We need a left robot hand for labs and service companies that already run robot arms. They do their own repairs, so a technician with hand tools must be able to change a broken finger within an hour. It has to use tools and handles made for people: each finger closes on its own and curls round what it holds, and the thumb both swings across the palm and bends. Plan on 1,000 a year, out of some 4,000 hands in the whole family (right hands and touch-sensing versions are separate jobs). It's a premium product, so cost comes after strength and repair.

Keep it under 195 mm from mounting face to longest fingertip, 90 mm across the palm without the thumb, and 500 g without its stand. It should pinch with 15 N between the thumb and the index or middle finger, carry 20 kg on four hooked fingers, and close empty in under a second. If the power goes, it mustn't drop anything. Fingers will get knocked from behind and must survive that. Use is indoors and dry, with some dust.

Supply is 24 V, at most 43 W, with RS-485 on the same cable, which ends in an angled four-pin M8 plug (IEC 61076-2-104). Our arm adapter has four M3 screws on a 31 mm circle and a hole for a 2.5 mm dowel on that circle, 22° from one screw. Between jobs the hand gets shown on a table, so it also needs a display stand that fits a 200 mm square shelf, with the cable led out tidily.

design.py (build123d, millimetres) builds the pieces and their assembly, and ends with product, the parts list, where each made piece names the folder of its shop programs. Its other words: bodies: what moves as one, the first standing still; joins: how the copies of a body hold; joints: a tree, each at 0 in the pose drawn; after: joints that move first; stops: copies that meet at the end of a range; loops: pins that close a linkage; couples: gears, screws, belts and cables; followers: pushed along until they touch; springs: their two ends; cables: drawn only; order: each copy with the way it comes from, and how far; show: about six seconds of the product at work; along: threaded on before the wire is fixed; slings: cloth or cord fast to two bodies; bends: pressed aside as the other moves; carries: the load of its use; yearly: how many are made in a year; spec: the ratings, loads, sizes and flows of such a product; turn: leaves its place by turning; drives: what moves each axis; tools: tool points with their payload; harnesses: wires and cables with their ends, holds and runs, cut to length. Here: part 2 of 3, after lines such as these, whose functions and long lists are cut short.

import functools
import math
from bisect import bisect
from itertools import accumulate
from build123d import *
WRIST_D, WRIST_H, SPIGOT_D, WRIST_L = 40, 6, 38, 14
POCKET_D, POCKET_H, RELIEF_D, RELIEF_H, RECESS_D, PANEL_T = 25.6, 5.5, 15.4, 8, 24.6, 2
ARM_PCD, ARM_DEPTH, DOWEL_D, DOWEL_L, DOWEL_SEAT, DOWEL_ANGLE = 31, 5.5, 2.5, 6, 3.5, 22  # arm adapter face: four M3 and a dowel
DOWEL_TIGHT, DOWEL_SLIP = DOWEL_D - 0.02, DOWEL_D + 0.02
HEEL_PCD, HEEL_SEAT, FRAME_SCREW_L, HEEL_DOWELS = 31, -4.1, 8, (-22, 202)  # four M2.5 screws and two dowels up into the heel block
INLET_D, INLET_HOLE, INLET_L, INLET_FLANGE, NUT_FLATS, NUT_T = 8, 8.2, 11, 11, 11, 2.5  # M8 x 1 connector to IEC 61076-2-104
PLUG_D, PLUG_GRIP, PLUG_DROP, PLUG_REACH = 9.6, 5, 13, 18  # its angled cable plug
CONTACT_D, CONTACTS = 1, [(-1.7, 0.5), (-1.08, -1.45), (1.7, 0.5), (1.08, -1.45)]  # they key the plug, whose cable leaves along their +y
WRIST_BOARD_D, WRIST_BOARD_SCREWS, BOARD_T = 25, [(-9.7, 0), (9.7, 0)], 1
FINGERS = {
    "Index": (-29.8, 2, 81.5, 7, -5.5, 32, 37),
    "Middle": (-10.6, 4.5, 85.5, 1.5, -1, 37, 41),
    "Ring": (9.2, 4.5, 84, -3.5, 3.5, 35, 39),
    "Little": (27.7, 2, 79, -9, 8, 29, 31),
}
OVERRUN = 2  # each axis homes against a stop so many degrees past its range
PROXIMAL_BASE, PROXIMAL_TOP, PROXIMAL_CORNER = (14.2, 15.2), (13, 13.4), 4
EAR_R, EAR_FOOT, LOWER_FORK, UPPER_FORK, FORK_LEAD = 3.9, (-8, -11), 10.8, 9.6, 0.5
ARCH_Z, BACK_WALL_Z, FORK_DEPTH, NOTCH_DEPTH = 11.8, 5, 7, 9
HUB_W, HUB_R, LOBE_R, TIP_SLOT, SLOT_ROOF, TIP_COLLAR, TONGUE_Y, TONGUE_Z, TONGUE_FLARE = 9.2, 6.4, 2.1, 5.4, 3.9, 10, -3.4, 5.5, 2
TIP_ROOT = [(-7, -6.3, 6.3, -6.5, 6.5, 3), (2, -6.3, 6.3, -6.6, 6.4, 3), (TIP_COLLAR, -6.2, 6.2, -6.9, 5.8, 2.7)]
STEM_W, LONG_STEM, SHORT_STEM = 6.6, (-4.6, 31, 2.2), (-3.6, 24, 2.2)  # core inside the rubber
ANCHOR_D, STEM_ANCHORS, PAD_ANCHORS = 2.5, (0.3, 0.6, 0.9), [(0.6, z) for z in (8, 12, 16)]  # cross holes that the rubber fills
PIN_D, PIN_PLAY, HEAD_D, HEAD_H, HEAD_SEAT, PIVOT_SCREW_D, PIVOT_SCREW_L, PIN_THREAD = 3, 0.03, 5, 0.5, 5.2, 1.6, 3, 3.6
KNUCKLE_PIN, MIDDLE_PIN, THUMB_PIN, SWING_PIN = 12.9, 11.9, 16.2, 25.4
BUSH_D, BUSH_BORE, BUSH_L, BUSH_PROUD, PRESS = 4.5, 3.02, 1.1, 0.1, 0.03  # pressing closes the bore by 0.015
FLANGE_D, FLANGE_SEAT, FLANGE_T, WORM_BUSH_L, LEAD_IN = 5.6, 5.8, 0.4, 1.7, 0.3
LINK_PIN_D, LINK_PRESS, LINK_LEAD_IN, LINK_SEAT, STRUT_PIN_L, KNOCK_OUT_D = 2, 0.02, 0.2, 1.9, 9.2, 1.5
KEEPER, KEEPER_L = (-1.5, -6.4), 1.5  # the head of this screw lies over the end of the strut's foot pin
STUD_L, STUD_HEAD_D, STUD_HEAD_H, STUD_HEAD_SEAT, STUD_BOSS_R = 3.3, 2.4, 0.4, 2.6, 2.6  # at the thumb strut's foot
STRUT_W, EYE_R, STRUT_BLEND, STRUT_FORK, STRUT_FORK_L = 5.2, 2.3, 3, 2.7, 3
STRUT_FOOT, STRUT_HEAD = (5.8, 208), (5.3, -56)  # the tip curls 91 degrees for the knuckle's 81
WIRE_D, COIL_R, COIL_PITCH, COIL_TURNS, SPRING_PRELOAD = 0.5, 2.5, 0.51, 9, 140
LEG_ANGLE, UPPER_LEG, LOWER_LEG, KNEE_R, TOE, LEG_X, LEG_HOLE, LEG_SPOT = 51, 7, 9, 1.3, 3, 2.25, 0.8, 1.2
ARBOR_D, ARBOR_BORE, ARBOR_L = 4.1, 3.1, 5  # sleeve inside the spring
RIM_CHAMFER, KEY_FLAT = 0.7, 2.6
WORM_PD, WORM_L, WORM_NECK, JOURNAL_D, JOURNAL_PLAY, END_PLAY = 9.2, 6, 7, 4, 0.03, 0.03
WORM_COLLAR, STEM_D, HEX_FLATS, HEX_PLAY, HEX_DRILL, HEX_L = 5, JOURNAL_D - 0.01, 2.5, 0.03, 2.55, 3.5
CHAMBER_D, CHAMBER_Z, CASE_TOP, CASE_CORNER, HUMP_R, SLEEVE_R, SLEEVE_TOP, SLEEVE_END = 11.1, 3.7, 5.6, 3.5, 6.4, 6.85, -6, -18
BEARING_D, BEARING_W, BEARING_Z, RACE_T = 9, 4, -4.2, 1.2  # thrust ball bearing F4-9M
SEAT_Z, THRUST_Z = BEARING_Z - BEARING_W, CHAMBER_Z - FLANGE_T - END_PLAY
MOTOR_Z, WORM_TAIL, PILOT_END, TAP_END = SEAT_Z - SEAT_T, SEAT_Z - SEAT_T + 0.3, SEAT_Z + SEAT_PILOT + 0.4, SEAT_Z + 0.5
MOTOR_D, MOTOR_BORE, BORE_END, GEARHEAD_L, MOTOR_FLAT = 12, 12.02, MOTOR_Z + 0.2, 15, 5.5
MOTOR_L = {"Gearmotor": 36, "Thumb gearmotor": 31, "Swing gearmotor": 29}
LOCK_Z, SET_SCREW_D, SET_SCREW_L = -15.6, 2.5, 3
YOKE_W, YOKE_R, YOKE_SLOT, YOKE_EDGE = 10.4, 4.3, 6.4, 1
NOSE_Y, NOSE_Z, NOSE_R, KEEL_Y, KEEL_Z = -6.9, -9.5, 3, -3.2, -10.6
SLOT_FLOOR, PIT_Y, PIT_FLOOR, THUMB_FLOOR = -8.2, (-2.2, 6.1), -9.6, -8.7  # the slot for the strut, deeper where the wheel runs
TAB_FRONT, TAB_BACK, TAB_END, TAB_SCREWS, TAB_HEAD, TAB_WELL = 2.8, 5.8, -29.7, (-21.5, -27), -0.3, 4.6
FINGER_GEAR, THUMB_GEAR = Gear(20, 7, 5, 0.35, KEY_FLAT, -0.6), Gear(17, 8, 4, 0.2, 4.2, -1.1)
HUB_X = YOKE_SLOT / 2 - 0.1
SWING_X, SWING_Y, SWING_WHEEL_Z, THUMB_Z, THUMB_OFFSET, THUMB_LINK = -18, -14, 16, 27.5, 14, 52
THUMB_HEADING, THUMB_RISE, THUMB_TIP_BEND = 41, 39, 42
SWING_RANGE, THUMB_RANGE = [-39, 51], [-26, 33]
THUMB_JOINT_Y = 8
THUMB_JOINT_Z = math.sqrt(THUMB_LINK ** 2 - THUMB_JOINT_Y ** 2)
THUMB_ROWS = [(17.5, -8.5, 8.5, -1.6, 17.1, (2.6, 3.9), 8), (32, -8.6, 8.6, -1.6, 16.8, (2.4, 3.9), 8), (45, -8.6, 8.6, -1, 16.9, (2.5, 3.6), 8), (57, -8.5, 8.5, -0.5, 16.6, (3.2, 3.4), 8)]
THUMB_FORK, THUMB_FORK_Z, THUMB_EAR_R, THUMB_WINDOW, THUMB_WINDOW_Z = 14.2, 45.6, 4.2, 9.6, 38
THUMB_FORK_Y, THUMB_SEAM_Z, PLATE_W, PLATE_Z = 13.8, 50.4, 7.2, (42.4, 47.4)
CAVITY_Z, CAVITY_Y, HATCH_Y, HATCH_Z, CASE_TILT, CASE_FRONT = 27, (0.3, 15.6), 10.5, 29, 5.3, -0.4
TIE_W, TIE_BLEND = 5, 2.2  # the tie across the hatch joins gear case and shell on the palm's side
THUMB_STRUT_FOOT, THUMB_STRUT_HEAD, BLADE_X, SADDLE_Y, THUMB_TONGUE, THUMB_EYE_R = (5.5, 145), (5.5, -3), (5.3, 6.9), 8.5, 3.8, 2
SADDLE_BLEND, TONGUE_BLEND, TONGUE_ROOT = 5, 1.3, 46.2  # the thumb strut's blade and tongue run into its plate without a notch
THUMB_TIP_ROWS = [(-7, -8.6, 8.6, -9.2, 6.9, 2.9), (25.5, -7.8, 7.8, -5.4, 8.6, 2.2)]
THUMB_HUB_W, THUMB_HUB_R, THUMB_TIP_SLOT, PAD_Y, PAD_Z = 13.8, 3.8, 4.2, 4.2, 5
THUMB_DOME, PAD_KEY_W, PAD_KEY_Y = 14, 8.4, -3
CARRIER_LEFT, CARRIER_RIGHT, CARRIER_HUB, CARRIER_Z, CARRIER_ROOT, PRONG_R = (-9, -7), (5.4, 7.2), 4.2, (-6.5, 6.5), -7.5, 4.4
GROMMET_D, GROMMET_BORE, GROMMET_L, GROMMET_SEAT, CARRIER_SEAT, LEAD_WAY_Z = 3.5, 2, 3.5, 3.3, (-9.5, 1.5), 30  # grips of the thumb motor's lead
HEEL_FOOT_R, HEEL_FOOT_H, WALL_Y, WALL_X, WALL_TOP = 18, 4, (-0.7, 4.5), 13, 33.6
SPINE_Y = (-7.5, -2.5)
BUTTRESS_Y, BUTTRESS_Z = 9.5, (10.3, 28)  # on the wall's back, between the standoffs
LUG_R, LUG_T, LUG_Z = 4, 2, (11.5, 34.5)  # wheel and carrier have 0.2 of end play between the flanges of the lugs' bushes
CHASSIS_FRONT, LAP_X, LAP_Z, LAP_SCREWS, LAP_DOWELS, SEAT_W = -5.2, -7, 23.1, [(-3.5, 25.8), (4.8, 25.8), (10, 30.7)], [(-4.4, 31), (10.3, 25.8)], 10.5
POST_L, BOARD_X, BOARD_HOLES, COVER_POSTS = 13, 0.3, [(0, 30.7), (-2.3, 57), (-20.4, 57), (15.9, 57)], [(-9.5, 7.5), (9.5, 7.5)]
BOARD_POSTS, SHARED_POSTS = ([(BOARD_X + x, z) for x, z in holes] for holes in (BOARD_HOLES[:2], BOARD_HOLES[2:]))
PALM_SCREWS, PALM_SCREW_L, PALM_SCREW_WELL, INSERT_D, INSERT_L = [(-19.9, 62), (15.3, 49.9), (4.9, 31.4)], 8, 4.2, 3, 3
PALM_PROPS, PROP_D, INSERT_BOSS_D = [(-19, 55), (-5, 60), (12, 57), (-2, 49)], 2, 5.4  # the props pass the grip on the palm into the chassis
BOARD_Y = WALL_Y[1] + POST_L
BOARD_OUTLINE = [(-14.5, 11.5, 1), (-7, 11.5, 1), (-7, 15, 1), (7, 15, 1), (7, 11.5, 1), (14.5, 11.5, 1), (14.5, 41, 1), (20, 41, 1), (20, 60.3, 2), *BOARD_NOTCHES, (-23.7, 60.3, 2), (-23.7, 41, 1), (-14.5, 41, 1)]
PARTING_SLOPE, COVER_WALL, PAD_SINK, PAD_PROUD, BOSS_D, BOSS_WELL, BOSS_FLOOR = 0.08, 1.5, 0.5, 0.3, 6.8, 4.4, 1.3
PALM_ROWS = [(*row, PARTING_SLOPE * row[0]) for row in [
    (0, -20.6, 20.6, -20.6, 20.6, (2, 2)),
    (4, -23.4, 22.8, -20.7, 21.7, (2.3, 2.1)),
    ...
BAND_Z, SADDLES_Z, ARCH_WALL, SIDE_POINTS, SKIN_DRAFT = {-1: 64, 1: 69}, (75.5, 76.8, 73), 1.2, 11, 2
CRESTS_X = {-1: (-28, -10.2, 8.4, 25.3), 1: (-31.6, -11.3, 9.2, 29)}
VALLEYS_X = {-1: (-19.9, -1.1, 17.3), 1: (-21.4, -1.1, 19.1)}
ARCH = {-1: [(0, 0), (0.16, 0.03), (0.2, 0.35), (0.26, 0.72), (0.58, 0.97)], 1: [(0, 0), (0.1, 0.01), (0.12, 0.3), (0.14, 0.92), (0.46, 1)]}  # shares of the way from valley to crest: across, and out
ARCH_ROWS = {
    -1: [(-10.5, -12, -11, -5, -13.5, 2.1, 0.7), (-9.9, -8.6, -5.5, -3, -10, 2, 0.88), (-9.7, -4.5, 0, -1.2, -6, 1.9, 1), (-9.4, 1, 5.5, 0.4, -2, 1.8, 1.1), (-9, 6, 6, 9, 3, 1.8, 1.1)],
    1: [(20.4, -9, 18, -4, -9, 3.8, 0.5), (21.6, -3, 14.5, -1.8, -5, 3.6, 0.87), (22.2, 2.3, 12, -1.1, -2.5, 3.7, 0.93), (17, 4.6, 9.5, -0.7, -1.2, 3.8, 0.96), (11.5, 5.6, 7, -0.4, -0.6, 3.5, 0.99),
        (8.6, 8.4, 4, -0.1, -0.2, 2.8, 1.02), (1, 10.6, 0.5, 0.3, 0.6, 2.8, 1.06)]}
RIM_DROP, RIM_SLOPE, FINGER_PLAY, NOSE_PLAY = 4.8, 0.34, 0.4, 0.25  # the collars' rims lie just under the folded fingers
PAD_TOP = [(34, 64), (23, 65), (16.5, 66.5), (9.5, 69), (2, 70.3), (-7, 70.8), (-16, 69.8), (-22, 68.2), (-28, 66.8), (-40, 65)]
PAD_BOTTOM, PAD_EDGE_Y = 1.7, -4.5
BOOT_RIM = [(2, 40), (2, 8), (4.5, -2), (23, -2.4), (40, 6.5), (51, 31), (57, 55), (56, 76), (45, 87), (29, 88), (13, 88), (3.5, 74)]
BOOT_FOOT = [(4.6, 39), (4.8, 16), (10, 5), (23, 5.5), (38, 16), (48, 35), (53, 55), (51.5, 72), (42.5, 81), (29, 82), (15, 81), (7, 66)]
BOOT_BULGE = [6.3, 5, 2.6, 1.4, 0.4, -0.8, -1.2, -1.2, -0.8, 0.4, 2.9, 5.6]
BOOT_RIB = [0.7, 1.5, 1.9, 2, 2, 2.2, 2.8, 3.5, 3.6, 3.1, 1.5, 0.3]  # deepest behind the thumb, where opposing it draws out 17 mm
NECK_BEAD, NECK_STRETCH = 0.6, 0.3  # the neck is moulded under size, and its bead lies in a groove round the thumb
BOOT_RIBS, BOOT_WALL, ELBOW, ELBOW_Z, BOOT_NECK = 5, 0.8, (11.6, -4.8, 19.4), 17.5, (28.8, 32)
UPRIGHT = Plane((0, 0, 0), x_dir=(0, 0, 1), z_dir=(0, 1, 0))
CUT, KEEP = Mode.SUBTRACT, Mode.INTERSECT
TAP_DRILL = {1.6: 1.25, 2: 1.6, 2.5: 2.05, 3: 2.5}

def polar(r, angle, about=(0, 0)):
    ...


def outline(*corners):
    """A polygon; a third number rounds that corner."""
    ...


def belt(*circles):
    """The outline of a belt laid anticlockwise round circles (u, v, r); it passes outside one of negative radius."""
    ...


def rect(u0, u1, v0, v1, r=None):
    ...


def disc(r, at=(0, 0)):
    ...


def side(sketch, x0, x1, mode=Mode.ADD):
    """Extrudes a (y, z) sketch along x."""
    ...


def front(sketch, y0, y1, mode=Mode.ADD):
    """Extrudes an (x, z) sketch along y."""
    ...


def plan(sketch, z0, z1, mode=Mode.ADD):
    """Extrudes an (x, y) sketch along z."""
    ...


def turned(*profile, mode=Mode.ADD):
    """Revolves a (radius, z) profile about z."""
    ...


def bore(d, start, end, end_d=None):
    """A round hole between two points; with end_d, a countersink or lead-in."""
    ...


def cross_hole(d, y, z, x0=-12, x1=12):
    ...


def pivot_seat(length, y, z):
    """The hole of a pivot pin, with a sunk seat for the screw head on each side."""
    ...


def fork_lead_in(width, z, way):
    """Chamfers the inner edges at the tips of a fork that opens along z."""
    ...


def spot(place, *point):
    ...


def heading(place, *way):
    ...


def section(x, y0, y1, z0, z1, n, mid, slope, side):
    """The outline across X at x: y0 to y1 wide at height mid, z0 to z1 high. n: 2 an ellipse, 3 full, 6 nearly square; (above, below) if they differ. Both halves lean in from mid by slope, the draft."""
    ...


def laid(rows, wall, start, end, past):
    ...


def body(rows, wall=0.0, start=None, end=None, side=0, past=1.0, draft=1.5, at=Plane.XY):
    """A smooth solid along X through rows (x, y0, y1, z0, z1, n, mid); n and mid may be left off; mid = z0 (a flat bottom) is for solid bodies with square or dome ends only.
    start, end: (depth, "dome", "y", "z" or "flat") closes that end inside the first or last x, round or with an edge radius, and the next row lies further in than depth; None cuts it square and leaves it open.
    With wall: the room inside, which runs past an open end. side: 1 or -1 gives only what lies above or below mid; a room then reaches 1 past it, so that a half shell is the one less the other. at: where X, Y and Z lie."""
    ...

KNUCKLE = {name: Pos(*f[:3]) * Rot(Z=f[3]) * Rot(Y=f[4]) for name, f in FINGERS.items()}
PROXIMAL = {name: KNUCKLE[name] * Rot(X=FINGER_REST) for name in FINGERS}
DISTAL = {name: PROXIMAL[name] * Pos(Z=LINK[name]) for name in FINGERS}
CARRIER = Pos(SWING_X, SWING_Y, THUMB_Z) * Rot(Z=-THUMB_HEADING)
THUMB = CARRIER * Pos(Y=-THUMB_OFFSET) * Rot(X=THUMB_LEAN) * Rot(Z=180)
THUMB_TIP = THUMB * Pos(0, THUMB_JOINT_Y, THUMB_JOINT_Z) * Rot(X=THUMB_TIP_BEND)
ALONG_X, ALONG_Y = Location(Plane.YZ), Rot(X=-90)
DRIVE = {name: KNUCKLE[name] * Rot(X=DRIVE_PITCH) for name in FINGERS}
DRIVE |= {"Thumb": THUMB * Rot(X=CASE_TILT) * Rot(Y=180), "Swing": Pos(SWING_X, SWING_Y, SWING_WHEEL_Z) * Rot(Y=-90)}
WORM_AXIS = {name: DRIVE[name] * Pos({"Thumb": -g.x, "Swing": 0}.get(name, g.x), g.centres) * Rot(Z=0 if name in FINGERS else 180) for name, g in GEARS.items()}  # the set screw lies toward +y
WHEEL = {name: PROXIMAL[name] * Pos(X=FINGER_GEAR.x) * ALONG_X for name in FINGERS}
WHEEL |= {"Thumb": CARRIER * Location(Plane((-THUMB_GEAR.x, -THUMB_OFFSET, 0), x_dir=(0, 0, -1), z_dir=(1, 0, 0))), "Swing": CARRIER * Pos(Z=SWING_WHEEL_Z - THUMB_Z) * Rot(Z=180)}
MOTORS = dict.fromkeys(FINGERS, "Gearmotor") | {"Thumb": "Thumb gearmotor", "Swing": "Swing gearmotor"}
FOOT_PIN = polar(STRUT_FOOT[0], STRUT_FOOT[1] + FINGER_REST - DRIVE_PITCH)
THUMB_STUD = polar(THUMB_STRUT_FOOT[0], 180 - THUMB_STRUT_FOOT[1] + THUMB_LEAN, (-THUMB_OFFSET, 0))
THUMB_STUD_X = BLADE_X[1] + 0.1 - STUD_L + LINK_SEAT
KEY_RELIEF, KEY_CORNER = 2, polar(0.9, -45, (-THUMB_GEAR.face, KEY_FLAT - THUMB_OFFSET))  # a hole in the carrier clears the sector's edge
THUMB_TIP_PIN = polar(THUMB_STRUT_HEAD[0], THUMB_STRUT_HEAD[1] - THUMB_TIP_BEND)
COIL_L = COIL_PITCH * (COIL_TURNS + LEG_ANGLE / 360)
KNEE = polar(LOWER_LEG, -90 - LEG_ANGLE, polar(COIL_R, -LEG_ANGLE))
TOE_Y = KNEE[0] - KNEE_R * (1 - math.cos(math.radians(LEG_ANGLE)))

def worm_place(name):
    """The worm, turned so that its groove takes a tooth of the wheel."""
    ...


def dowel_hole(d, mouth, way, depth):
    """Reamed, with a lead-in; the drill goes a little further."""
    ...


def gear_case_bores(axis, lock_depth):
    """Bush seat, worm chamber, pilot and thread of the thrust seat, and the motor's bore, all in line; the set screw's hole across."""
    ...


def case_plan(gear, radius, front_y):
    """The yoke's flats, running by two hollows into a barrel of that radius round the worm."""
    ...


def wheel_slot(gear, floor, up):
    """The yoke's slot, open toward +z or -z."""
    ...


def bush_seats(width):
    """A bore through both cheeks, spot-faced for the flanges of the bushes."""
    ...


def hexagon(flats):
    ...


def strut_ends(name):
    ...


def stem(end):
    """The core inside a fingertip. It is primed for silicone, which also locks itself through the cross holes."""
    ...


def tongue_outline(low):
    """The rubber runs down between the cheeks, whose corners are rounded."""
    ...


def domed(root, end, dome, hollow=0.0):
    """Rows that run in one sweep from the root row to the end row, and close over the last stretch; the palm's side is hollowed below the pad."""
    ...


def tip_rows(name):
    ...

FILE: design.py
def tip_rubber(name):
    with BuildPart() as rubber:
        add(body(TIP_ROOT, draft=0, at=UPRIGHT))
        front(tongue_outline(SLOT_ROOF), -8, TONGUE_Y, KEEP)
        side(outline((-6.4, TONGUE_Z), (TONGUE_Y, SLOT_ROOF), (TONGUE_Y, TIP_COLLAR), (-6.6, TIP_COLLAR)), -8, 8, KEEP)
        add(body(tip_rows(name), draft=0, at=UPRIGHT))
        add(stem(SHORT_STEM if name == "Little" else LONG_STEM), mode=CUT)
    return rubber.part


def make_index_tip():
    return tip_rubber("Index")


def make_middle_tip():
    return tip_rubber("Middle")


def make_ring_tip():
    return tip_rubber("Ring")


def make_little_tip():
    return tip_rubber("Little")


def make_spring():
    """Opens the tip and, by the strut, the whole finger against its sector: 10 N mm open, 17 folded. Music wire EN 10270-1 DH, stress-relieved after coiling."""
    x, turn = COIL_L / 2, math.radians(LEG_ANGLE)
    toe_z = KNEE[1] - KNEE_R * math.sin(turn)
    coil = Plane((-x, 0, 0), x_dir=(0, *polar(1, -LEG_ANGLE)), z_dir=(1, 0, 0)) * Edge.make_helix(COIL_PITCH, COIL_L, COIL_R)
    with BuildPart() as spring:
        with BuildLine() as path:
            toe = Line((-x, TOE_Y, toe_z - TOE), (-x, TOE_Y, toe_z))
            TangentArc(toe @ 1, (-x, *KNEE), tangent=(0, 0, 1))
            Line((-x, *KNEE), coil @ 0)
            add(coil)
            Line(coil @ 1, (x, COIL_R, UPPER_LEG))
        with BuildSketch(Plane(toe @ 0)):
            Circle(WIRE_D / 2)
        sweep(path=path.wire())
    return spring.part


# ================================================================ Thumb
def neck_row(z, sink):
    _, _, half, y0, y1, n, mid = THUMB_ROWS[1]
    return z, sink - half, half - sink, y0 + sink, y1 - 0.8 * sink - 0.05, n, mid


def neck_groove():
    low, high = BOOT_NECK[0] - 0.2, BOOT_NECK[1] + 0.2
    rows = [neck_row(low, -0.2), neck_row((low + high) / 2, NECK_BEAD), neck_row(high, -0.2)]
    return Solid.make_box(24, 24, high - low, Plane((-12, -4, low))) - Solid.make_loft([UPRIGHT * section(*row, 0, 0) for row in rows])


def thumb_case():
    """The gear case under the bellows, along its motor."""
    g = THUMB_GEAR
    back = g.centres + SLEEVE_R + 0.2
    with BuildPart() as case:
        plan(case_plan(g, SLEEVE_R, -YOKE_R - 1), -SLEEVE_TOP, 1 - SLEEVE_END)
        plan(case_plan(g, HUMP_R, -YOKE_R - 1), -CASE_TOP - 1, -SLEEVE_TOP)
        side(belt((0, 0, YOKE_R), (5, 3 - CASE_TOP, 3), (back - CASE_CORNER, CASE_CORNER - CASE_TOP, CASE_CORNER), (back, HATCH_Z, 0), (CASE_FRONT, HATCH_Z, 0), (CASE_FRONT - 3.2, 7.6, -3.2)), -10, 10, KEEP)
        wheel_slot(g, THUMB_FLOOR, -1)
    return case.part


def make_thumb_housing():
    fork, hatch, tilt = THUMB_FORK / 2, -SLEEVE_END, Rot(Z=CASE_TILT)
    with BuildPart() as housing:
        add(body(THUMB_ROWS, draft=0, at=UPRIGHT))
        add(neck_groove(), mode=CUT)
        side(belt((18, 0, 0), (18, THUMB_SEAM_Z, 0), (THUMB_JOINT_Y, THUMB_JOINT_Z, THUMB_EAR_R), (-0.6, 45.4, -2.6), (-2.5, 42.4, 0), (-2.5, 0, 0)), -10, 10, KEEP)
        side(tilt * rect(-5, 25, 0, hatch), -10, 10, CUT)
        add(Rot(X=CASE_TILT) * thumb_case())
        # room for motor, strut and leads, which leave by the hatch on the palm's side, left and right of the tie
        plan(outline((-fork, CAVITY_Y[0], 3.2), (fork, CAVITY_Y[0], 3.2), (fork, CAVITY_Y[1], fork - 0.5), (-fork, CAVITY_Y[1], fork - 0.5)), CAVITY_Z, 60, CUT)
        for x0, x1 in ((-15, -TIE_W / 2), (TIE_W / 2, 15)):
            extrude(Rot(X=CASE_TILT) * (Plane.XZ.offset(-HATCH_Y) * rect(x0, x1, hatch, HATCH_Z, TIE_BLEND)), 15, mode=CUT)
        plan(rect(-fork, fork, -8, THUMB_FORK_Y, 1.6), THUMB_FORK_Z, 60, CUT)
        front(rect(-THUMB_WINDOW / 2, THUMB_WINDOW / 2, THUMB_WINDOW_Z, 60, THUMB_WINDOW / 2), THUMB_JOINT_Y, 20, CUT)
        gear_case_bores(THUMB.inverse() * WORM_AXIS["Thumb"], THUMB_GEAR.centres - CASE_FRONT)
        bush_seats(YOKE_W)
        fork_lead_in(THUMB_FORK, THUMB_JOINT_Z + THUMB_EAR_R, 1)
        pivot_seat(THUMB_PIN, THUMB_JOINT_Y, THUMB_JOINT_Z)
    return housing.part


def make_thumb_strut():
    """A plate in the housing's window and a tongue into the tip."""
    foot, head = polar(*THUMB_STRUT_FOOT), polar(*THUMB_STRUT_HEAD, (THUMB_JOINT_Y, THUMB_JOINT_Z))
    (inner, outer), (low, high), half = BLADE_X, PLATE_Z, THUMB_TONGUE / 2
    under, over = SADDLE_Y + inner - THUMB_GEAR.x, SADDLE_Y + outer
    with BuildPart() as link:
        plan(outline((-half, -10), (outer, -10), (outer, over, outer - 0.2), (-half, over)), -2, 50)
        side(belt((*foot, THUMB_EYE_R), (5.5, 20.5, 0), (9.7, 35, 0), (over + 1, low - SADDLE_BLEND, -SADDLE_BLEND), (17, low, 0), (17, high, 0), (13.7, high, 0), (6.7, 39.4, 0), (1.3, 22, 0)), -4, 8, KEEP)
        front(outline((-PLATE_W / 2, low, 1.6), (PLATE_W / 2, low, 1.6), (PLATE_W / 2, high), (-PLATE_W / 2, high)), under - 1, over + 1)
        plan(outline((-8, -10), (inner, -10), (inner, under, inner - THUMB_GEAR.x), (-8, under)), -2, 50, CUT)
        side(belt((under, TONGUE_ROOT, 0), (over + 1, TONGUE_ROOT, 0), (over + 1, high, 0), (*head, THUMB_EYE_R)), -PLATE_W / 2, PLATE_W / 2)
        for x0, x1 in ((-10, -half), (half, 10)):
            front(rect(x0, x1, high, 60, TONGUE_BLEND), 0, 20, CUT)
        front(rect(-10, -half, low, 60), 0, under, CUT)  # clears the cheek of the bent tip
        cross_hole(LINK_PIN_D, *foot)
        cross_hole(LINK_PIN_D, *head)
    return link.part


@functools.cache
def thumb_tip_skin():
    return body(domed(*THUMB_TIP_ROWS, THUMB_DOME), draft=0, at=UPRIGHT)


def pad_outline():
    return outline((-12, PAD_Z), (PAD_Y, PAD_Z, 1.6), (PAD_Y, 30), (-12, 30))


def pad_key():
    """The boss that backs the thumb's pad, primed and cross-drilled like the fingers' stems."""
    with BuildPart() as key:
        front(rect(-PAD_KEY_W / 2, PAD_KEY_W / 2, PAD_Z - 4.2, 20, 4), PAD_KEY_Y, PAD_Y + 1)
        for y, z in PAD_ANCHORS:
            cross_hole(ANCHOR_D, y, z)
    return key.part


def make_thumb_tip():
    with BuildPart() as tip:
        add(thumb_tip_skin())
        side(pad_outline(), -10, 10, CUT)
        add(pad_key())
        side(belt((0, 0, THUMB_HUB_R), (*THUMB_TIP_PIN, 2.1), (8.5, 1, 0), (8.5, 30, 0), (-10, 30, 0), (-10, 5.2, 0)), -10, 10, KEEP)
        clear = belt((0, 0, THUMB_EAR_R + 0.3), (-10, 4.4, 0), (-10, -8, 0), (10, -8, 0), (10, -2, 0))
        heel = belt((0, -8, 0), (10, -8, 0), (10, -2, 0), (5.4, -0.5, 1.6), (0, 0, -THUMB_HUB_R), (-3, -4, 0))  # narrowed to enter the housing's window
        for relief, width in ((clear, THUMB_HUB_W), (heel, STRUT_PIN_L)):
            side(relief, width / 2, 10, CUT)
            side(relief, -10, -width / 2, CUT)
        front(rect(-THUMB_TIP_SLOT / 2, THUMB_TIP_SLOT / 2, -10, 0.6, 1.4), -10, 10, CUT)
        bush_seats(THUMB_HUB_W)
        cross_hole(LINK_PIN_D, *THUMB_TIP_PIN)
    return tip.part


def make_thumb_pad():
    with BuildPart() as pad:
        add(thumb_tip_skin())
        side(pad_outline(), -10, 10, KEEP)
        add(pad_key(), mode=CUT)
    return pad.part


def on_case(bend, y, z):
    """Where a point of the thumb's gear case lies on the carrier at that bend."""
    return spot(CARRIER.inverse() * THUMB * Rot(X=bend + CASE_TILT), 0, y, z)[1:]


def make_carrier():
    """Swings on the upright shaft and holds the fixed sector that the thumb climbs round. The middle prong's heel and horn stop the bend, and the left flank the swing."""
    (left, left_in), (right_in, right), (low, high) = CARRIER_LEFT, CARRIER_RIGHT, CARRIER_Z
    wheel_top, pivot, top = SWING_WHEEL_Z + THUMB_GEAR.width / 2 - THUMB_Z, -THUMB_OFFSET, 12
    opened, bent = THUMB_RANGE[0] - OVERRUN, THUMB_RANGE[1] + OVERRUN
    heel = [(*on_case(opened, THUMB_GEAR.wall, z), 0) for z in (-2.5, -CASE_TOP)]
    horn = [(*on_case(bent, CASE_FRONT - 2.5, 8.2), 2), (*on_case(bent, CASE_FRONT, 10.2), 0), (*on_case(bent, CASE_FRONT + 1.6, 6.6), -1.6)]
    flank = [(*spot(Rot(Z=THUMB_HEADING - SWING_RANGE[0] + OVERRUN), x, SPINE_Y[0] - SWING_Y, 0)[:2], 0) for x in (-3, -CASE_TOP - 0.4)]
    with BuildPart() as carrier:
        plan(belt((0, 0, CARRIER_HUB), *flank, (left + 2, -10, 2), (left, -22, 0), (right, -22, 0), (right - 2, -6, 2)), low - 1, top)
        side(belt((pivot, 0, PRONG_R), *heel, (CARRIER_ROOT, low, 0), (6, low, 0), (6, high, 0), (-8, high, 0), *horn), -10, 10, KEEP)
        plan(belt((0, 0, CARRIER_HUB), (-5.2, -3.2, 1), (-5.2, -4.6, 1), (CARRIER_HUB - 1, -4.6, 1)), wheel_top - THUMB_GEAR.width + 0.2, low)
        plan(rect(-8, 8, -KEY_FLAT, 6), wheel_top - THUMB_GEAR.width, wheel_top, CUT)
        plan(rect(left_in, -HUB_X, -25, CARRIER_ROOT, 1.6), low - 1, top, CUT)
        side(belt((pivot, 0, PRONG_R), (*THUMB_STUD, STUD_BOSS_R)), left, left_in)
        side(rect(-25, 0, THUMB_STUD[1] + STUD_BOSS_R, top), left, left_in + 1.6, CUT)
        plan(rect(right_in - 3.4, right_in, -25, CARRIER_ROOT, 1.6), low - 1, top, CUT)
        plan(rect(-THUMB_GEAR.face, right_in - 1, -25, pivot + KEY_FLAT), low - 1, top, CUT)
        plan(disc(KEY_RELIEF / 2, KEY_CORNER), low - 1, top, CUT)
        # jaws for the lead's grommet
        y, z = CARRIER_SEAT
        plan(outline((right - 1, y - 1.7), (right, y - 1.7), (right, y, 1.6), (right + 3.2, y, 0.5), (right + 3.2, y + GROMMET_L, 0.5), (right - 1.5, y + GROMMET_L + 1.9), (right - 1.5, y)), z - 3.5, high)
        side(rect(y - 3, 0, z - GROMMET_SEAT / 2, z + GROMMET_SEAT / 2), right, right + 5, CUT)
        plan(rect(-THUMB_GEAR.face, 14, -25, CARRIER_ROOT, 1.6), PRONG_R, top, CUT)
        cross_hole(PIN_D, pivot, 0)
        cross_hole(LINK_PIN_D, *THUMB_STUD, left, left_in)
        cross_hole(STUD_HEAD_SEAT, *THUMB_STUD, left, STUD_HEAD_H - STUD_L - THUMB_STUD_X)
        bore(PIN_D, (0, 0, -20), (0, 0, top))
    return carrier.part


# ================================================================ Frame
def make_heel():
    """Foot on the wrist, wall for the chassis, gear case of the swing drive and the two lugs of its shaft."""
    face, top, end, r = SWING_Y + THUMB_GEAR.centres - SLEEVE_R, SWING_WHEEL_Z + SLEEVE_R, SWING_X - CASE_TOP, 2.6
    with BuildPart() as heel:
        plan(disc(HEEL_FOOT_R), 0, HEEL_FOOT_H)
        front(outline((-WALL_X, 0), (WALL_X, 0), (WALL_X, WALL_TOP, 2), (LAP_X, WALL_TOP, 2), (LAP_X, top, r), (-WALL_X, top)), *WALL_Y)
        front(outline((-WALL_X, 0), (WALL_X, 0), (WALL_X, top), (end, top), (end, top - 2 * SLEEVE_R, 2), (-WALL_X, top - 2 * SLEEVE_R)), face, WALL_Y[1])
        front(outline((end, top - 1), (3 - WALL_X, top - 1), (3 - WALL_X, top), (-WALL_X, top, r), (-WALL_X, LUG_Z[1] + LUG_T), (end, LUG_Z[1] + LUG_T)), *SPINE_Y)
        # the buttress carries the fingers' load from the wall past the motor's bore
        front(outline((-WALL_X, BUTTRESS_Z[0]), (WALL_X, BUTTRESS_Z[0]), (WALL_X, BUTTRESS_Z[1]), (LAP_X, BUTTRESS_Z[1]), (LAP_X, top, r), (-WALL_X, top)), WALL_Y[1], BUTTRESS_Y)
        # room for the carrier, and slot for the sector
        for roof, depth in ((30, SPINE_Y[0]), (SWING_WHEEL_Z + THUMB_GEAR.width / 2 + 0.5, SWING_Y + THUMB_GEAR.slot_back)):
            front(rect(-30, SWING_X - THUMB_FLOOR - 1, LUG_Z[0] + LUG_T, roof, 1.6), -20, depth, CUT)
        for low in LUG_Z:
            plan(belt((SWING_X, SWING_Y, LUG_R), (SWING_X + LUG_R, SPINE_Y[0], 0), (end, SPINE_Y[0], 0)), low, low + LUG_T)
        bore(BUSH_D, (SWING_X, SWING_Y, LUG_Z[0]), (SWING_X, SWING_Y, 40))
        plan(rect(SWING_X - LOCK_Z - 2.5, SWING_X - LOCK_Z + 2.5, face - 2, face), 0, top)
        gear_case_bores(WORM_AXIS["Swing"], 10)
        for angle in HEEL_DOWELS:
            dowel_hole(DOWEL_SLIP, (*polar(HEEL_PCD / 2, angle), 0), (0, 0, 1), HEEL_FOOT_H)
        for x, height in LAP_DOWELS:
            dowel_hole(DOWEL_TIGHT, (x, WALL_Y[0], height), (0, 1, 0), DOWEL_SEAT)
            bore(DOWEL_D - 0.2, (x, WALL_Y[0], height), (x, BUTTRESS_Y, height))
        x, height = PALM_SCREWS[2]
        front(belt((x, height, PALM_SCREW_WELL / 2), (x, WALL_TOP + 1, PALM_SCREW_WELL / 2)), *WALL_Y, CUT)
        plan(rect(-6.5, 6.5, WALL_Y[1], 14.5, 3.2), 0, HEEL_FOOT_H, CUT)
        for k in range(4):
            at = polar(HEEL_PCD / 2, 45 + 90 * k)
            bore(2.5, (*at, 0), (*at, HEEL_FOOT_H + 0.9))
            bore(TAP_DRILL[2.5], (*at, 0), (*at, HEEL_FOOT_H + 1.6))
        for d, places in ((2.5, LAP_SCREWS), (2, BOARD_POSTS[:1] + COVER_POSTS)):
            for x, height in places:
                bore(d, (x, WALL_Y[0] - 0.8, height), (x, WALL_Y[1] + 0.9, height))
                bore(TAP_DRILL[d], (x, WALL_Y[0] - 1.45, height), (x, WALL_Y[1] + 1.6, height))
    return heel.part


def make_chassis():
    with BuildPart() as chassis:
        front(outline((LAP_X, LAP_Z, 2), (WALL_X, LAP_Z, 2), (WALL_X, 44, 5), (26.4, 49, 2), (28.6, 61, 2), (8, 67.4, 8), (-10, 69, 8), (-31.6, 63.2, 2), (-29.8, 49, 2), (LAP_X, 44, 6),
                      (LAP_X, LEAD_WAY_Z + 5.5, 4.2), (GROMMET_SEAT - WALL_X, LEAD_WAY_Z + 2, 1), (GROMMET_SEAT - WALL_X, LEAD_WAY_Z - 2, 1)), CHASSIS_FRONT, WALL_Y[1])
        front(rect(-40, 40, 0, 54), WALL_Y[0], 10, CUT)
        for name in FINGERS:
            extrude(DRIVE[name] * (Plane.XZ.offset(-TAB_FRONT) * rect(-SEAT_W / 2, SEAT_W / 2, TAB_END - 4, -5, 3.2)), 12, dir=heading(DRIVE[name], 0, 1, 0), mode=CUT)
            for z in TAB_SCREWS:
                head, neck, outside, seat = (spot(DRIVE[name], 0, y, z) for y in (TAB_HEAD, TAB_HEAD + 1.2, -10, TAB_FRONT))
                bore(TAB_WELL, head, outside)
                bore(TAB_WELL, head, neck, 2.2)
                bore(2.2, neck, seat)
        for d, places in ((2.7, LAP_SCREWS), (2.2, PALM_SCREWS), (2, BOARD_POSTS[1:] + SHARED_POSTS)):
            for x, z in places:
                bore(d, (x, -10, z), (x, 10, z))
        front(disc(PALM_SCREW_WELL / 2, PALM_SCREWS[0]), WALL_Y[0], 10, CUT)
        for x, z in LAP_DOWELS:
            dowel_hole(DOWEL_SLIP, (x, WALL_Y[0], z), (0, -1, 0), WALL_Y[0] - CHASSIS_FRONT)
    return chassis.part


def make_main_board():
    """Its x is the palm's -x, its y the palm's z; the top side looks at the back cover."""
    with BuildPart() as board:
        plan(outline(*[(-x, z, r) for x, z, r in BOARD_OUTLINE]), 0, BOARD_T)
        for x, z in BOARD_HOLES:
            bore(2.2, (-x, z, 0), (-x, z, BOARD_T))
    return board.part


def make_wrist_board():
    with BuildPart() as board:
        plan(disc(WRIST_BOARD_D / 2), 0, BOARD_T)
        for x, y in WRIST_BOARD_SCREWS:
            bore(2.2, (x, y, 0), (x, y, BOARD_T))
    return board.part


# ================================================================ Palm skin; half -1 is the palm's side, 1 the back
def between(one, other, t):
    return [a + (b - a) * t for a, b in zip(one, other)]


def eased(points):
    """A polygon's corners drawn in to the fair curve that it frames."""
    return [points[0], *((a + b * 4 + c) / 6 for a, b, c in zip(points, points[1:], points[2:])), points[-1]]


def quarter(edge, crest, n, count):
    """Points at even steps from an edge of the palm, where they start with draft, round to a crest."""
    across, out = Vector(edge.X - crest.X, 0, 0), Vector(0, crest.Y - edge.Y, crest.Z - edge.Z)
    lean = math.tan(math.radians(SKIN_DRAFT)) * abs(out.Y / across.X)
    shares = [(abs(math.cos(k * math.pi / 400)) ** (2 / n), math.sin(k * math.pi / 400) ** (2 / n)) for k in range(201)]
    fine = [edge + across * (u * (1 - lean * w) - 1) + out * w for u, w in shares]
    run = [0, *accumulate((b - a).length for a, b in zip(fine, fine[1:]))]
    spots = [(bisect(run, s := run[-1] * k / count) - 1, s) for k in range(count)]
    return [fine[i] + (fine[i + 1] - fine[i]) * ((s - run[i]) / (run[i + 1] - run[i])) for i, s in spots]


def palm_row(z):
    """The palm's section at any height: x from and to, y from and to, fullness of back and front."""
    rows = laid(PALM_ROWS, 0, None, None, 0)
    a, b = next((a, b) for a, b in zip(rows, rows[1:]) if b[0] >= z)
    return between((*a[1:5], *a[5]), (*b[1:5], *b[5]), (z - a[0]) / (b[0] - a[0]))


def palm_edge(z, right):
    return Vector(palm_row(z)[right], PARTING_SLOPE * z, z)


def plain_line(half, z):
    x0, x1, y0, y1, back, palm = palm_row(z)
    crest, count = Vector((x0 + x1) / 2, y0 if half < 0 else y1, z), SIDE_POINTS + len(SADDLES_Z) * len(ARCH[half])
    left, right = (quarter(palm_edge(z, k), crest, palm if half < 0 else back, count) for k in (0, 1))
    return [*left, crest, *right[::-1]]

def arched_line(half, crest_y, crest_z, valley_y, valley_z, edge_z, n, steep):
    knuckles = [place.position for place in KNUCKLE.values()]
    crests = [Vector(x, k.Y + crest_y, k.Z + crest_z) for x, k in zip(CRESTS_X[half], knuckles)]
    valleys = [Vector(x, (a.Y + b.Y) / 2 + valley_y, z + valley_z) for x, z, a, b in zip(VALLEYS_X[half], SADDLES_Z, knuckles, knuckles[1:])]
    shares = [(u * steep + (1 - steep) * k / len(ARCH[half]), w) for k, (u, w) in enumerate(ARCH[half])]
    flank = lambda low, high: [Vector(low.X + (high.X - low.X) * u, low.Y + (high.Y - low.Y) * w, low.Z + (high.Z - low.Z) * w) for u, w in shares]
    left, right = (quarter(palm_edge(knuckles[-k].Z + edge_z, k) + Vector(0, min(0, crests[-k].Y - PARTING_SLOPE * crests[-k].Z) * (half > 0), 0), crests[-k], n, SIDE_POINTS) for k in (0, 1))
    middle = [p for low, a, b in zip(valleys, crests, crests[1:]) for p in (a, *flank(low, a)[:0:-1], *flank(low, b))]
    return eased([*left, *middle, crests[-1], *right[::-1]])


@functools.cache
def skin_lines(half):
    """Lines across that half from the wrist up; each runs on a little past the parting."""
    plain = [plain_line(half, row[0]) for row in laid(PALM_ROWS, 0, None, None, 0) if row[0] < BAND_Z[half]]
    frame = [*plain[-2:], *(arched_line(half, *row) for row in ARCH_ROWS[half])]
    halved = [line for a, b, c in zip(frame, frame[1:], frame[2:]) for line in (between(b, between(a, c, 0.5), 0.25), between(b, c, 0.5))]
    band = zip(*(eased(column) for column in zip(frame[0], between(*frame[:2], 0.5), *halved, frame[-1])))
    past = lambda p, q: p + Vector(0, -half * (p - q).length, 0)
    return [[past(*line[:2]), *line, past(*line[:-3:-1])] for line in (between(*plain[:2], -0.5), *plain[:-2], *band)]


@functools.cache
def skin_face(half, inset=0.0):
    lines = skin_lines(half)
    wall = lambda z: min(inset, max(ARCH_WALL, COVER_WALL - (COVER_WALL - ARCH_WALL) * (z - BAND_Z[1]) / 4))
    ends = lambda items, k: (items[max(k - 1, 0)], items[min(k + 1, len(items) - 1)])
    edges = []
    for i, line in enumerate(lines):
        below, above = ends(lines, i)
        inward = [(b - a).cross(above[k] - below[k]).normalized() * half for k in range(len(line)) for a, b in [ends(line, k)]]
        inward[0], inward[-1] = inward[1], inward[-2]
        edges.append(Edge.make_spline([p + way * wall(p.Z) for p, way in zip(line, inward)], parameters=list(range(len(line)))))
    return Shell.make_loft([Wire([edge]) for edge in edges]).face()


def palm_body(half, inset=0.0):
    """All that lies behind that half's skin, seen along its pull."""
    return Solid.extrude(skin_face(half, inset), (0, -half * 45, 0))


def finger_room(half):
    """What each finger sweeps, from valley to valley: over its collar in front, and ahead of its hood behind."""
    bounds, back = (-46, *VALLEYS_X[half], 46), PROXIMAL_BASE[1] / 2 + FINGER_PLAY
    over_collar = outline((-16, -RIM_DROP - 16 * RIM_SLOPE), (12, 12 * RIM_SLOPE - RIM_DROP), (12, 20), (-16, 20))
    before_hood = belt((0, 0, EAR_R + FINGER_PLAY), (back + 0.2, BACK_WALL_Z - 0.6, 0), (back + 0.5, 26, 0), (-6, 26, 0))
    rooms, flare = [], 2.8 if half > 0 else 0.1
    for name, x0, x1 in zip(FINGERS, bounds, bounds[1:]):
        place, profile = (KNUCKLE[name], over_collar) if half < 0 else (PROXIMAL[name], before_hood)
        lane = Solid.extrude(outline((x0 - flare, -30), (x1 + flare, -30), (x1 + 0.1, 14), (x0 - 0.1, 14)), (0, 0, 120))
        rooms.append(place * Solid.extrude(Plane.YZ.offset(-20) * profile, (40, 0, 0)) & lane)
    return rooms


def parting(half):
    """All that lies on that side of the covers' parting plane."""
    return Solid.extrude(Plane.YZ.offset(-90) * outline((-40 * PARTING_SLOPE, -40), (half * 70, -40), (half * 70, 130), (130 * PARTING_SLOPE, 130)), (180, 0, 0))


def foot_draft():
    """What the covers' lower rims lose for their draft."""
    return outline((-30, -5), (30, -5), (30, 0.75), (0.2 * PARTING_SLOPE, 0.2), (-30, 0.75))


def back_screws():
    """x, y and z of each face that a boss of the back cover stands on."""
    return [(x, BOARD_Y + BOARD_T, z) for x, z in SHARED_POSTS] + [(x, BOARD_Y, z) for x, z in COVER_POSTS]


def drafted_pin(d, at, half, draft=1.5, length=18):
    return Solid.make_cone(d / 2, d / 2 + length * math.tan(math.radians(draft)), length, Plane(at, z_dir=(0, half, 0)))


def knuckle_notch(name):
    """The seat in a collar's rim that hugs the knuckle's nose."""
    w = YOKE_W / 2 + NOSE_PLAY
    with BuildPart() as notch:
        front(rect(-w, w, NOSE_Z - NOSE_PLAY, 5, NOSE_R + NOSE_PLAY), NOSE_Y - 4, KEEL_Y)
    return DRIVE[name] * notch.part


def on_palm(z, angle):
    """The point in the middle of the palm's rubber skin at that height, so many degrees round from the front toward the thumb."""
    x0, x1, y0, _, _, n = palm_row(z)
    mid = PARTING_SLOPE * z
    sin, cos = math.sin(math.radians(angle)), math.cos(math.radians(angle))
    r = (abs(2 * sin / (x1 - x0 - cos)) ** n + abs(cos / (mid - y0)) ** n) ** (-1 / n) - (PAD_SINK - PAD_PROUD) / 2
    return Vector((x0 + x1) / 2 - r * sin, mid - r * cos, z)


def curved(points, *corners):
    """An outline of one smooth curve, closed by straight lines."""
    points = [Vector(*p) for p in points]
    rest = [points[-1], *(Vector(*c) for c in corners), points[0]]
    return Face(Wire([Edge.make_spline(points), *(Edge.make_line(a, b) for a, b in zip(rest, rest[1:]))]))


def pad_field():
    """The palm pad's outline, drawn through the palm from the front."""
    seam = [(p.X + 0.2, p.Z + 0.2) for p in palm_ring(BOOT_RIM)[5:14]]
    with BuildPart() as field:
        front(curved(PAD_TOP, (-40, PAD_BOTTOM), (34, PAD_BOTTOM)), -30, PAD_EDGE_Y)
        front(curved([(0.8, 0), *seam], (-42, 56), (-42, 0)), -31, 0, CUT)
    return field.part


def rubber_field():
    """The recess in the palm cover, in which the pad and the bellows' flange are bonded."""
    edge = [(p.Y + 0.2, p.Z) for p in palm_ring(BOOT_RIM)[14:22]]
    with BuildPart() as field:
        front(curved(PAD_TOP, (-40, PAD_BOTTOM), (34, PAD_BOTTOM)), -30, PAD_EDGE_Y)
        side(curved([(PAD_EDGE_Y - 2, 58), *edge, (PAD_EDGE_Y - 2, PAD_BOTTOM + 0.5)]), -39, 0)
    return field.part


def thumb_window():
    with BuildPart() as window:
        front(outline((-45, 6), (-3.8, 6, 9), (-5.4, 36, 18), (-22, 51, 18), (-45, 50)), -30, 0)
        side(outline((-30, 5), (-3.6, 5, 11), (-3.6, 53, 6), (-30, 53)), -45, 0, KEEP)
    return window.part


def cover_outside(half):
    """A cover as if it were solid: the shape of its mould's cavity."""
    with BuildPart() as outside:
        add(palm_body(half))
        add(parting(half), mode=KEEP)
        side(foot_draft(), -30, 30, CUT)
        if half < 0:
            for room in (*finger_room(half), *map(knuckle_notch, FINGERS)):
                add(room, mode=CUT)
            add(rubber_field() - palm_body(half, PAD_SINK), mode=CUT)
        else:
            for x, y, z in back_screws():
                add(drafted_pin(BOSS_WELL, (x, y + BOSS_FLOOR, z), half), mode=CUT)
    return outside.part


def cover_inside(half):
    """The room under a cover, with its screw holes: the shape of its mould's core."""
    with BuildPart() as inside:
        add(palm_body(half, COVER_WALL))
        if half < 0:
            for x, z in PALM_PROPS:
                add(drafted_pin(PROP_D, (x, CHASSIS_FRONT - 0.1, z), half), mode=CUT)
            for x, z in PALM_SCREWS:
                add(drafted_pin(INSERT_BOSS_D, (x, CHASSIS_FRONT, z), half) - drafted_pin(INSERT_D, (x, CHASSIS_FRONT, z), half, -0.6), mode=CUT)
        else:
            for x, y, z in back_screws():
                add(drafted_pin(BOSS_D, (x, y, z), half), mode=CUT)
                front(disc(1.1, (x, z)), y - 1, y + BOSS_FLOOR)
    return inside.part


def make_palm_cover():
    with BuildPart() as cover:
        add(cover_outside(-1))
        add(cover_inside(-1), mode=CUT)
        add(thumb_window(), mode=CUT)
    return cover.part


def make_back_cover():
    """Its four hoods close over the worm cases and the sectors' slots, up to the backs of the fingers"""
    with BuildPart() as cover:
        add(cover_outside(1))
        for room in (*finger_room(1), cover_inside(1)):
            add(room, mode=CUT)
    return cover.part


def pad_outside():
    """The pad as if it were solid to the back: the shape of its mould's cavity."""
    with BuildPart() as pad:
        add(palm_body(-1, -PAD_PROUD))
        add(pad_field(), mode=KEEP)
    return pad.part


def make_palm_pad():
    with BuildPart() as pad:
        add(pad_outside())
        add(palm_body(-1, PAD_SINK), mode=CUT)
    return pad.part


def thumb_ring(z, half, y0, y1, n):
    """Points round the thumb, from its back by the side toward the palm's middle."""
    points = []
    for k in range(2 * len(BOOT_FOOT)):
        sin, cos = math.sin(math.pi * k / len(BOOT_FOOT)), math.cos(math.pi * k / len(BOOT_FOOT))
        power, deep = (n[0], y1 - THUMB_JOINT_Y) if cos > 0 else (n[1], THUMB_JOINT_Y - y0)
        r = (abs(sin / half) ** power + abs(cos / deep) ** power) ** (-1 / power)
        points.append(Vector(spot(THUMB, -r * sin, THUMB_JOINT_Y + r * cos, z)))
    return points


def doubled(values):
    """Values round a ring, with one more between each two."""
    count = len(values)
    return [v for k in range(count) for v in (values[k], (9 * (values[k] + values[(k + 1) % count]) - values[k - 1] - values[(k + 2) % count]) / 16)]


def palm_ring(places):
    return [on_palm(z, angle) for z, angle in zip(*(doubled(column) for column in zip(*places)))]


def raised(rings, height):
    """The rings moved outward by height(ring, point), square to the surface through them."""
    ways = lambda i, k: (rings[min(i + 1, len(rings) - 1)][k] - rings[max(i - 1, 0)][k]).cross(rings[i][k - 1] - rings[i][(k + 1) % len(rings[i])]).normalized()
    return [[p + ways(i, k) * height(i, k) for k, p in enumerate(ring)] for i, ring in enumerate(rings)]


@functools.cache
def boot_rings():
    """The bellows' inner and outer rings, from its flange on the palm to its neck on the thumb, in the carrier's axes."""
    neck = lambda z, sink: thumb_ring(z, *neck_row(z, sink)[2:6])
    rim, foot, elbow, cuff = palm_ring(BOOT_RIM), palm_ring(BOOT_FOOT), thumb_ring(ELBOW_Z, *ELBOW, (2.2, 2.3)), neck(BOOT_NECK[0] - 0.8, -BOOT_WALL / 2)
    bulge, rib, turns = doubled(BOOT_BULGE), doubled(BOOT_RIB), [k * math.pi / 4 for k in range(8 * BOOT_RIBS + 1)]
    steps = [(a + math.sin(2 * a) / 4) / turns[-1] for a in turns]
    cone = raised([between(foot, elbow, t) for t in steps], lambda i, k: 4 * steps[i] * (1 - steps[i]) * bulge[k])
    folds = raised(cone, lambda i, k: math.sin(turns[i] / 2) ** 2 * rib[k] * min(1, 0.6 + 1.5 * steps[i]))
    middle = [rim, between(rim, foot, 0.8), *folds, between(elbow, cuff, 0.08), cuff]
    (low, high), bead = BOOT_NECK, NECK_BEAD + NECK_STRETCH
    inner = raised(middle, lambda i, k: -BOOT_WALL / 2) + [neck(low, 0.1), neck(low + 1, bead), neck(high - 1, bead), neck(high, 0.1)]
    outer = raised(middle, lambda i, k: BOOT_WALL / 2) + [neck(high, -0.4)]
    return [[[Vector(spot(CARRIER.inverse(), *p)) for p in ring] for ring in rings] for rings in (inner, outer)]


def ring_wire(points):
    return Wire([Edge.make_spline(points, periodic=True, parameters=list(range(len(points) + 1)))])


def bands(*rings):
    """Straight faces from ring to ring."""
    return [Face.make_surface_from_curves(ring_wire(a).edge(), ring_wire(b).edge()) for a, b in zip(rings, rings[1:])]


def boot_wall(rings):
    """One side of the bellows: flange, folds, and sleeve with its neck."""
    foot, elbow = 2, len(boot_rings()[1]) - 4
    return [*bands(*rings[:foot + 1]), *(Shell.make_loft([ring_wire(ring) for ring in rings[k:k + 3]]).face() for k in range(foot, elbow, 2)), *bands(*rings[elbow:])]


def make_bellows():
    """Neoprene of 40 Shore A."""
    inner, outer = boot_rings()
    with BuildPart() as bellows:
        add(Solid(Shell([*boot_wall(inner), *boot_wall(outer), *bands(inner[0], outer[0]), *bands(inner[-1], outer[-1])])).fix())
    return bellows.part


# ================================================================ Bought parts
def socket(flats, top, depth):
    plan(hexagon(flats), top - depth, top, CUT)


def shank(d, length):
    return [(0, -length), (0.38 * d, -length), (d / 2, 0.12 * d - length)]


def wafer_screw(length):
    with BuildPart() as screw:
        turned(*shank(PIVOT_SCREW_D, length), (PIVOT_SCREW_D / 2, 0), (HEAD_D / 2, 0), (HEAD_D / 2, HEAD_H - 0.15), (HEAD_D / 2 - 0.3, HEAD_H), (0, HEAD_H))
        socket(0.9, HEAD_H, 0.8)
    return screw.part


def cap_screw(d, length, head, key):
    with BuildPart() as screw:
        turned(*shank(d, length), (d / 2, 0), (head / 2, 0), (head / 2, d - 0.2), (head / 2 - 0.2, d), (0, d))
        socket(key, d, 0.55 * d)
    return screw.part


def make_tab_screw():
    with BuildPart() as screw:
        turned(*shank(2, 6), (1, -1.24), (2.24, 0), (0, 0))
        socket(1.3, 0, 0.9)
    return screw.part


def make_cover_screw():
    with BuildPart() as screw:
        turned(*shank(2, 5), (1, 0), (2, 0), (2, 0.7), (1.2, 1.6), (0, 1.6))
        for u, v in ((1, 0.25), (0.25, 1)):
            plan(rect(-u, u, -v, v), 0.65, 1.6, CUT)
    return screw.part


def make_set_screw():
    with BuildPart() as screw:
        turned(*shank(SET_SCREW_D, SET_SCREW_L), (SET_SCREW_D / 2, 0), (0, 0))
        socket(1.3, 0, 1.2)
    return screw.part


def ring(inside, outside, width):
    with BuildPart() as part:
        turned((inside / 2, 0), (outside / 2, 0), (outside / 2, width), (inside / 2, width))
    return part.part


def make_dowel():
    r = DOWEL_D / 2
    with BuildPart() as pin:
        turned((0, 0), (r - 0.2, 0), (r, 0.2), (r, DOWEL_L - 0.2), (r - 0.2, DOWEL_L), (0, DOWEL_L))
    return pin.part


def make_worm_bearing_inner():
    """The shaft washer, with the balls in their cage."""
    r, hole, washer = BEARING_D / 2, JOURNAL_D / 2, BEARING_W - RACE_T
    with BuildPart() as part:
        turned((hole + 0.3, RACE_T), (r - 0.3, RACE_T), (r - 0.3, washer), (r, washer), (r, BEARING_W), (hole, BEARING_W), (hole, washer), (hole + 0.3, washer))
    return part.part


def gearmotor(kind):
    """Encoder, coreless motor and planetary head. It slips in against the thrust seat; the set screw on its flat holds it and clocks its leads."""
    r, length, lock = MOTOR_D / 2, MOTOR_L[kind], LOCK_Z - MOTOR_Z
    with BuildPart() as motor:
        turned((0, -length), (r - 0.4, -length), (r, 0.4 - length), (r, -GEARHEAD_L - 0.2), (r - 0.2, -GEARHEAD_L), (r, 0.2 - GEARHEAD_L), (r, -0.6), (r - 0.2, 0), (1.53, 0), (1.53, -6), (0, -6))
        side(rect(MOTOR_FLAT, r + 1, lock - 1.5, lock + 1.5), -r, r, CUT)
    return motor.part


def make_motor_shaft():
    with BuildPart() as shaft:
        plan(hexagon(HEX_FLATS), 0, HEX_L)
        turned((0, 0), (2, 0), (2, HEX_L - 1), (1, HEX_L), (0, HEX_L), mode=KEEP)
        plan(disc(1.5), -5.95, 0)
    return shaft.part


def make_inlet():
    """Its flange stands on z = 0, inside the wrist; the contacts are soldered into the wrist board."""
    r, top = INLET_D / 2, RELIEF_H - POCKET_H
    with BuildPart() as inlet:
        turned((0, 6 - INLET_L), (2.8, 6 - INLET_L), (2.8, -INLET_L), (r - 0.5, -INLET_L), (r, 0.5 - INLET_L), (r, 0), (INLET_FLANGE / 2, 0), (INLET_FLANGE / 2, top), (0, top))
        for place in CONTACTS:
            plan(disc(CONTACT_D / 2, place), 1 - INLET_L, 6 - INLET_L)
    return inlet.part


def make_inlet_nut():
    with BuildPart() as nut:
        plan(hexagon(NUT_FLATS), -NUT_T, 0)
        bore(INLET_D, (0, 0, -NUT_T), (0, 0, 0))
    return nut.part


def make_plug():
    """Sockets, coupling nut and moulded elbow; z = 0 is the inlet's mouth, and the cable leaves along y."""
    r = PLUG_D / 2
    with BuildPart() as plug:
        turned((0, -PLUG_DROP - 4), (r - 0.5, -PLUG_DROP - 4, 2), (r - 0.5, -4), (r, -4), (r, PLUG_GRIP), (INLET_D / 2, PLUG_GRIP), (INLET_D / 2, 0), (0, 0))
        add(Solid.make_cone(3.6, 2.6, PLUG_REACH, Plane((0, 0, -PLUG_DROP), z_dir=(0, 1, 0))))
        plan(disc(2.7), 0, 5.8)
        for place in CONTACTS:
            plan(disc(CONTACT_D / 2 + 0.02, place), 0.5, 6, CUT)
    return plug.part


def make_standoff():
    with BuildPart() as post:
        plan(outline(*[polar(4 / math.sqrt(3), 30 + 60 * k) for k in range(6)]), 0, POST_L)
        turned(*shank(2, 4), (1, 0), (0, 0))
        bore(2, (0, 0, POST_L), (0, 0, POST_L - 5))
    return post.part


# ================================================================ Places of the pieces that repeat: (what it belongs to, place)
def both_sides(place, x, inward=False):
    return [place * Pos(X=s * x) * Rot(Y=(-90 if inward else 90) * s) for s in (-1, 1)]


SWING_AXIS = Pos(SWING_X, SWING_Y, (sum(LUG_Z) + LUG_T) / 2) * Rot(Y=-90)
THUMB_AXIS = CARRIER * Pos((CARRIER_LEFT[0] + CARRIER_RIGHT[1]) / 2, -THUMB_OFFSET, 0)
PIVOTS = {name: ("Knuckle pin", PROXIMAL[name], KNUCKLE_PIN) for name in FINGERS} | {f"{name} tip": ("Middle pin", DISTAL[name], MIDDLE_PIN) for name in FINGERS}
PIVOTS |= {"Thumb": ("Thumb pin", THUMB_AXIS, THUMB_PIN), "Thumb tip": ("Thumb pin", THUMB_TIP, THUMB_PIN), "Swing": ("Swing shaft", SWING_AXIS, SWING_PIN)}
TIP_HUBS = {f"{name} tip": (DISTAL[name], HUB_W) for name in FINGERS} | {"Thumb tip": (THUMB_TIP, THUMB_HUB_W)}
MAIN_BOARD = Location(Plane((BOARD_X, BOARD_Y, 0), x_dir=(-1, 0, 0), z_dir=(0, 1, 0)))
WORMS = [(name, worm_place(name)) for name in DRIVE]
PLACES = {
    "Knuckle": [(name, DRIVE[name]) for name in FINGERS],
    "Tip core": [(name, DISTAL[name]) for name in FINGERS if name != "Little"],
    "Spring": list(DISTAL.items()),
    "Worm": WORMS,
    "Worm wheel": [(name, WHEEL[name]) for name in FINGERS],
    "Thumb worm wheel": [(name, WHEEL[name]) for name in ("Thumb", "Swing")],
    "Worm bearing inner": [(name, place * Pos(Z=SEAT_Z)) for name, place in WORM_AXIS.items()],
    "Worm bearing outer": [(name, place * Pos(Z=SEAT_Z)) for name, place in WORM_AXIS.items()],
    "Thrust seat": [(name, place * Pos(Z=SEAT_Z)) for name, place in WORM_AXIS.items()],
    **{kind: [(name, place * Pos(Z=MOTOR_Z)) for name, place in WORM_AXIS.items() if MOTORS[name] == kind] for kind in MOTOR_L},
    **{f"{kind} shaft": [(name, place * Pos(Z=MOTOR_Z)) for name, place in WORMS if MOTORS[name] == kind] for kind in MOTOR_L},
    "Set screw": [(name, place * Pos(0, MOTOR_FLAT + SET_SCREW_L, LOCK_Z) * ALONG_Y) for name, place in WORM_AXIS.items()],
    "Bush": [(name, p) for name, (place, width) in TIP_HUBS.items() for p in both_sides(place, width / 2 + BUSH_PROUD - FLANGE_T, True)],
    "Worm bush": [(name, place * Pos(Z=CHAMBER_Z)) for name, place in WORM_AXIS.items()],
    "Pivot bush": [(name, p) for name in [*FINGERS, "Thumb"] for p in both_sides(DRIVE[name], YOKE_W / 2 + BUSH_PROUD - FLANGE_T, True)]
                  + [("Swing", p) for p in both_sides(SWING_AXIS, (LUG_Z[1] - LUG_Z[0] - LUG_T) / 2)],
    "Arbor": [(name, place * Pos(X=-ARBOR_L / 2) * ALONG_X) for name, place in DISTAL.items()],
    "Dowel": [("Wrist", Pos(*polar(HEEL_PCD / 2, angle), -DOWEL_SEAT)) for angle in HEEL_DOWELS] + [("Arm", Pos(*polar(ARM_PCD / 2, DOWEL_ANGLE), DOWEL_SEAT - DOWEL_L - WRIST_L))]
             + [("Heel", Pos(x, WALL_Y[0] + DOWEL_SEAT - DOWEL_L, z) * ALONG_Y) for x, z in LAP_DOWELS],
    **{kind: [(name, place * ALONG_X) for name, (k, place, _) in PIVOTS.items() if k == kind] for kind in ("Knuckle pin", "Middle pin", "Thumb pin", "Swing shaft")},
    "Pivot screw": [(name, p) for name, (_, place, length) in PIVOTS.items() for p in both_sides(place, length / 2)],
    "Strut stud": [("Thumb", CARRIER * Pos(-THUMB_STUD_X, *THUMB_STUD) * Rot(Y=-90))],
    "Strut pin": [(name, DISTAL[name] * Pos(-STRUT_PIN_L / 2, *polar(*STRUT_HEAD)) * ALONG_X) for name in FINGERS] + [("Thumb", THUMB_TIP * Pos(-STRUT_PIN_L / 2, *THUMB_TIP_PIN) * ALONG_X)]
                 + [(f"{name} foot", DRIVE[name] * Pos(YOKE_W / 2 - HEAD_H - STRUT_PIN_L, *FOOT_PIN) * ALONG_X) for name in FINGERS],
    "Keeper screw": [(name, DRIVE[name] * Pos(YOKE_W / 2 - HEAD_H, *KEEPER) * ALONG_X) for name in FINGERS],
    "Eye bush": [(name, PROXIMAL[name] * Pos(STRUT_W / 2, *end) * Rot(Y=-90)) for name in FINGERS for end in strut_ends(name)],
    "Tab screw": [(name, DRIVE[name] * Pos(0, TAB_HEAD + 0.06, z) * Rot(X=90)) for name in FINGERS for z in TAB_SCREWS],
    "Frame screw": [("Wrist", Pos(*polar(HEEL_PCD / 2, 45 + 90 * k), HEEL_SEAT) * Rot(X=180)) for k in range(4)] + [("Chassis", Pos(x, CHASSIS_FRONT, z) * Rot(X=90)) for x, z in LAP_SCREWS],
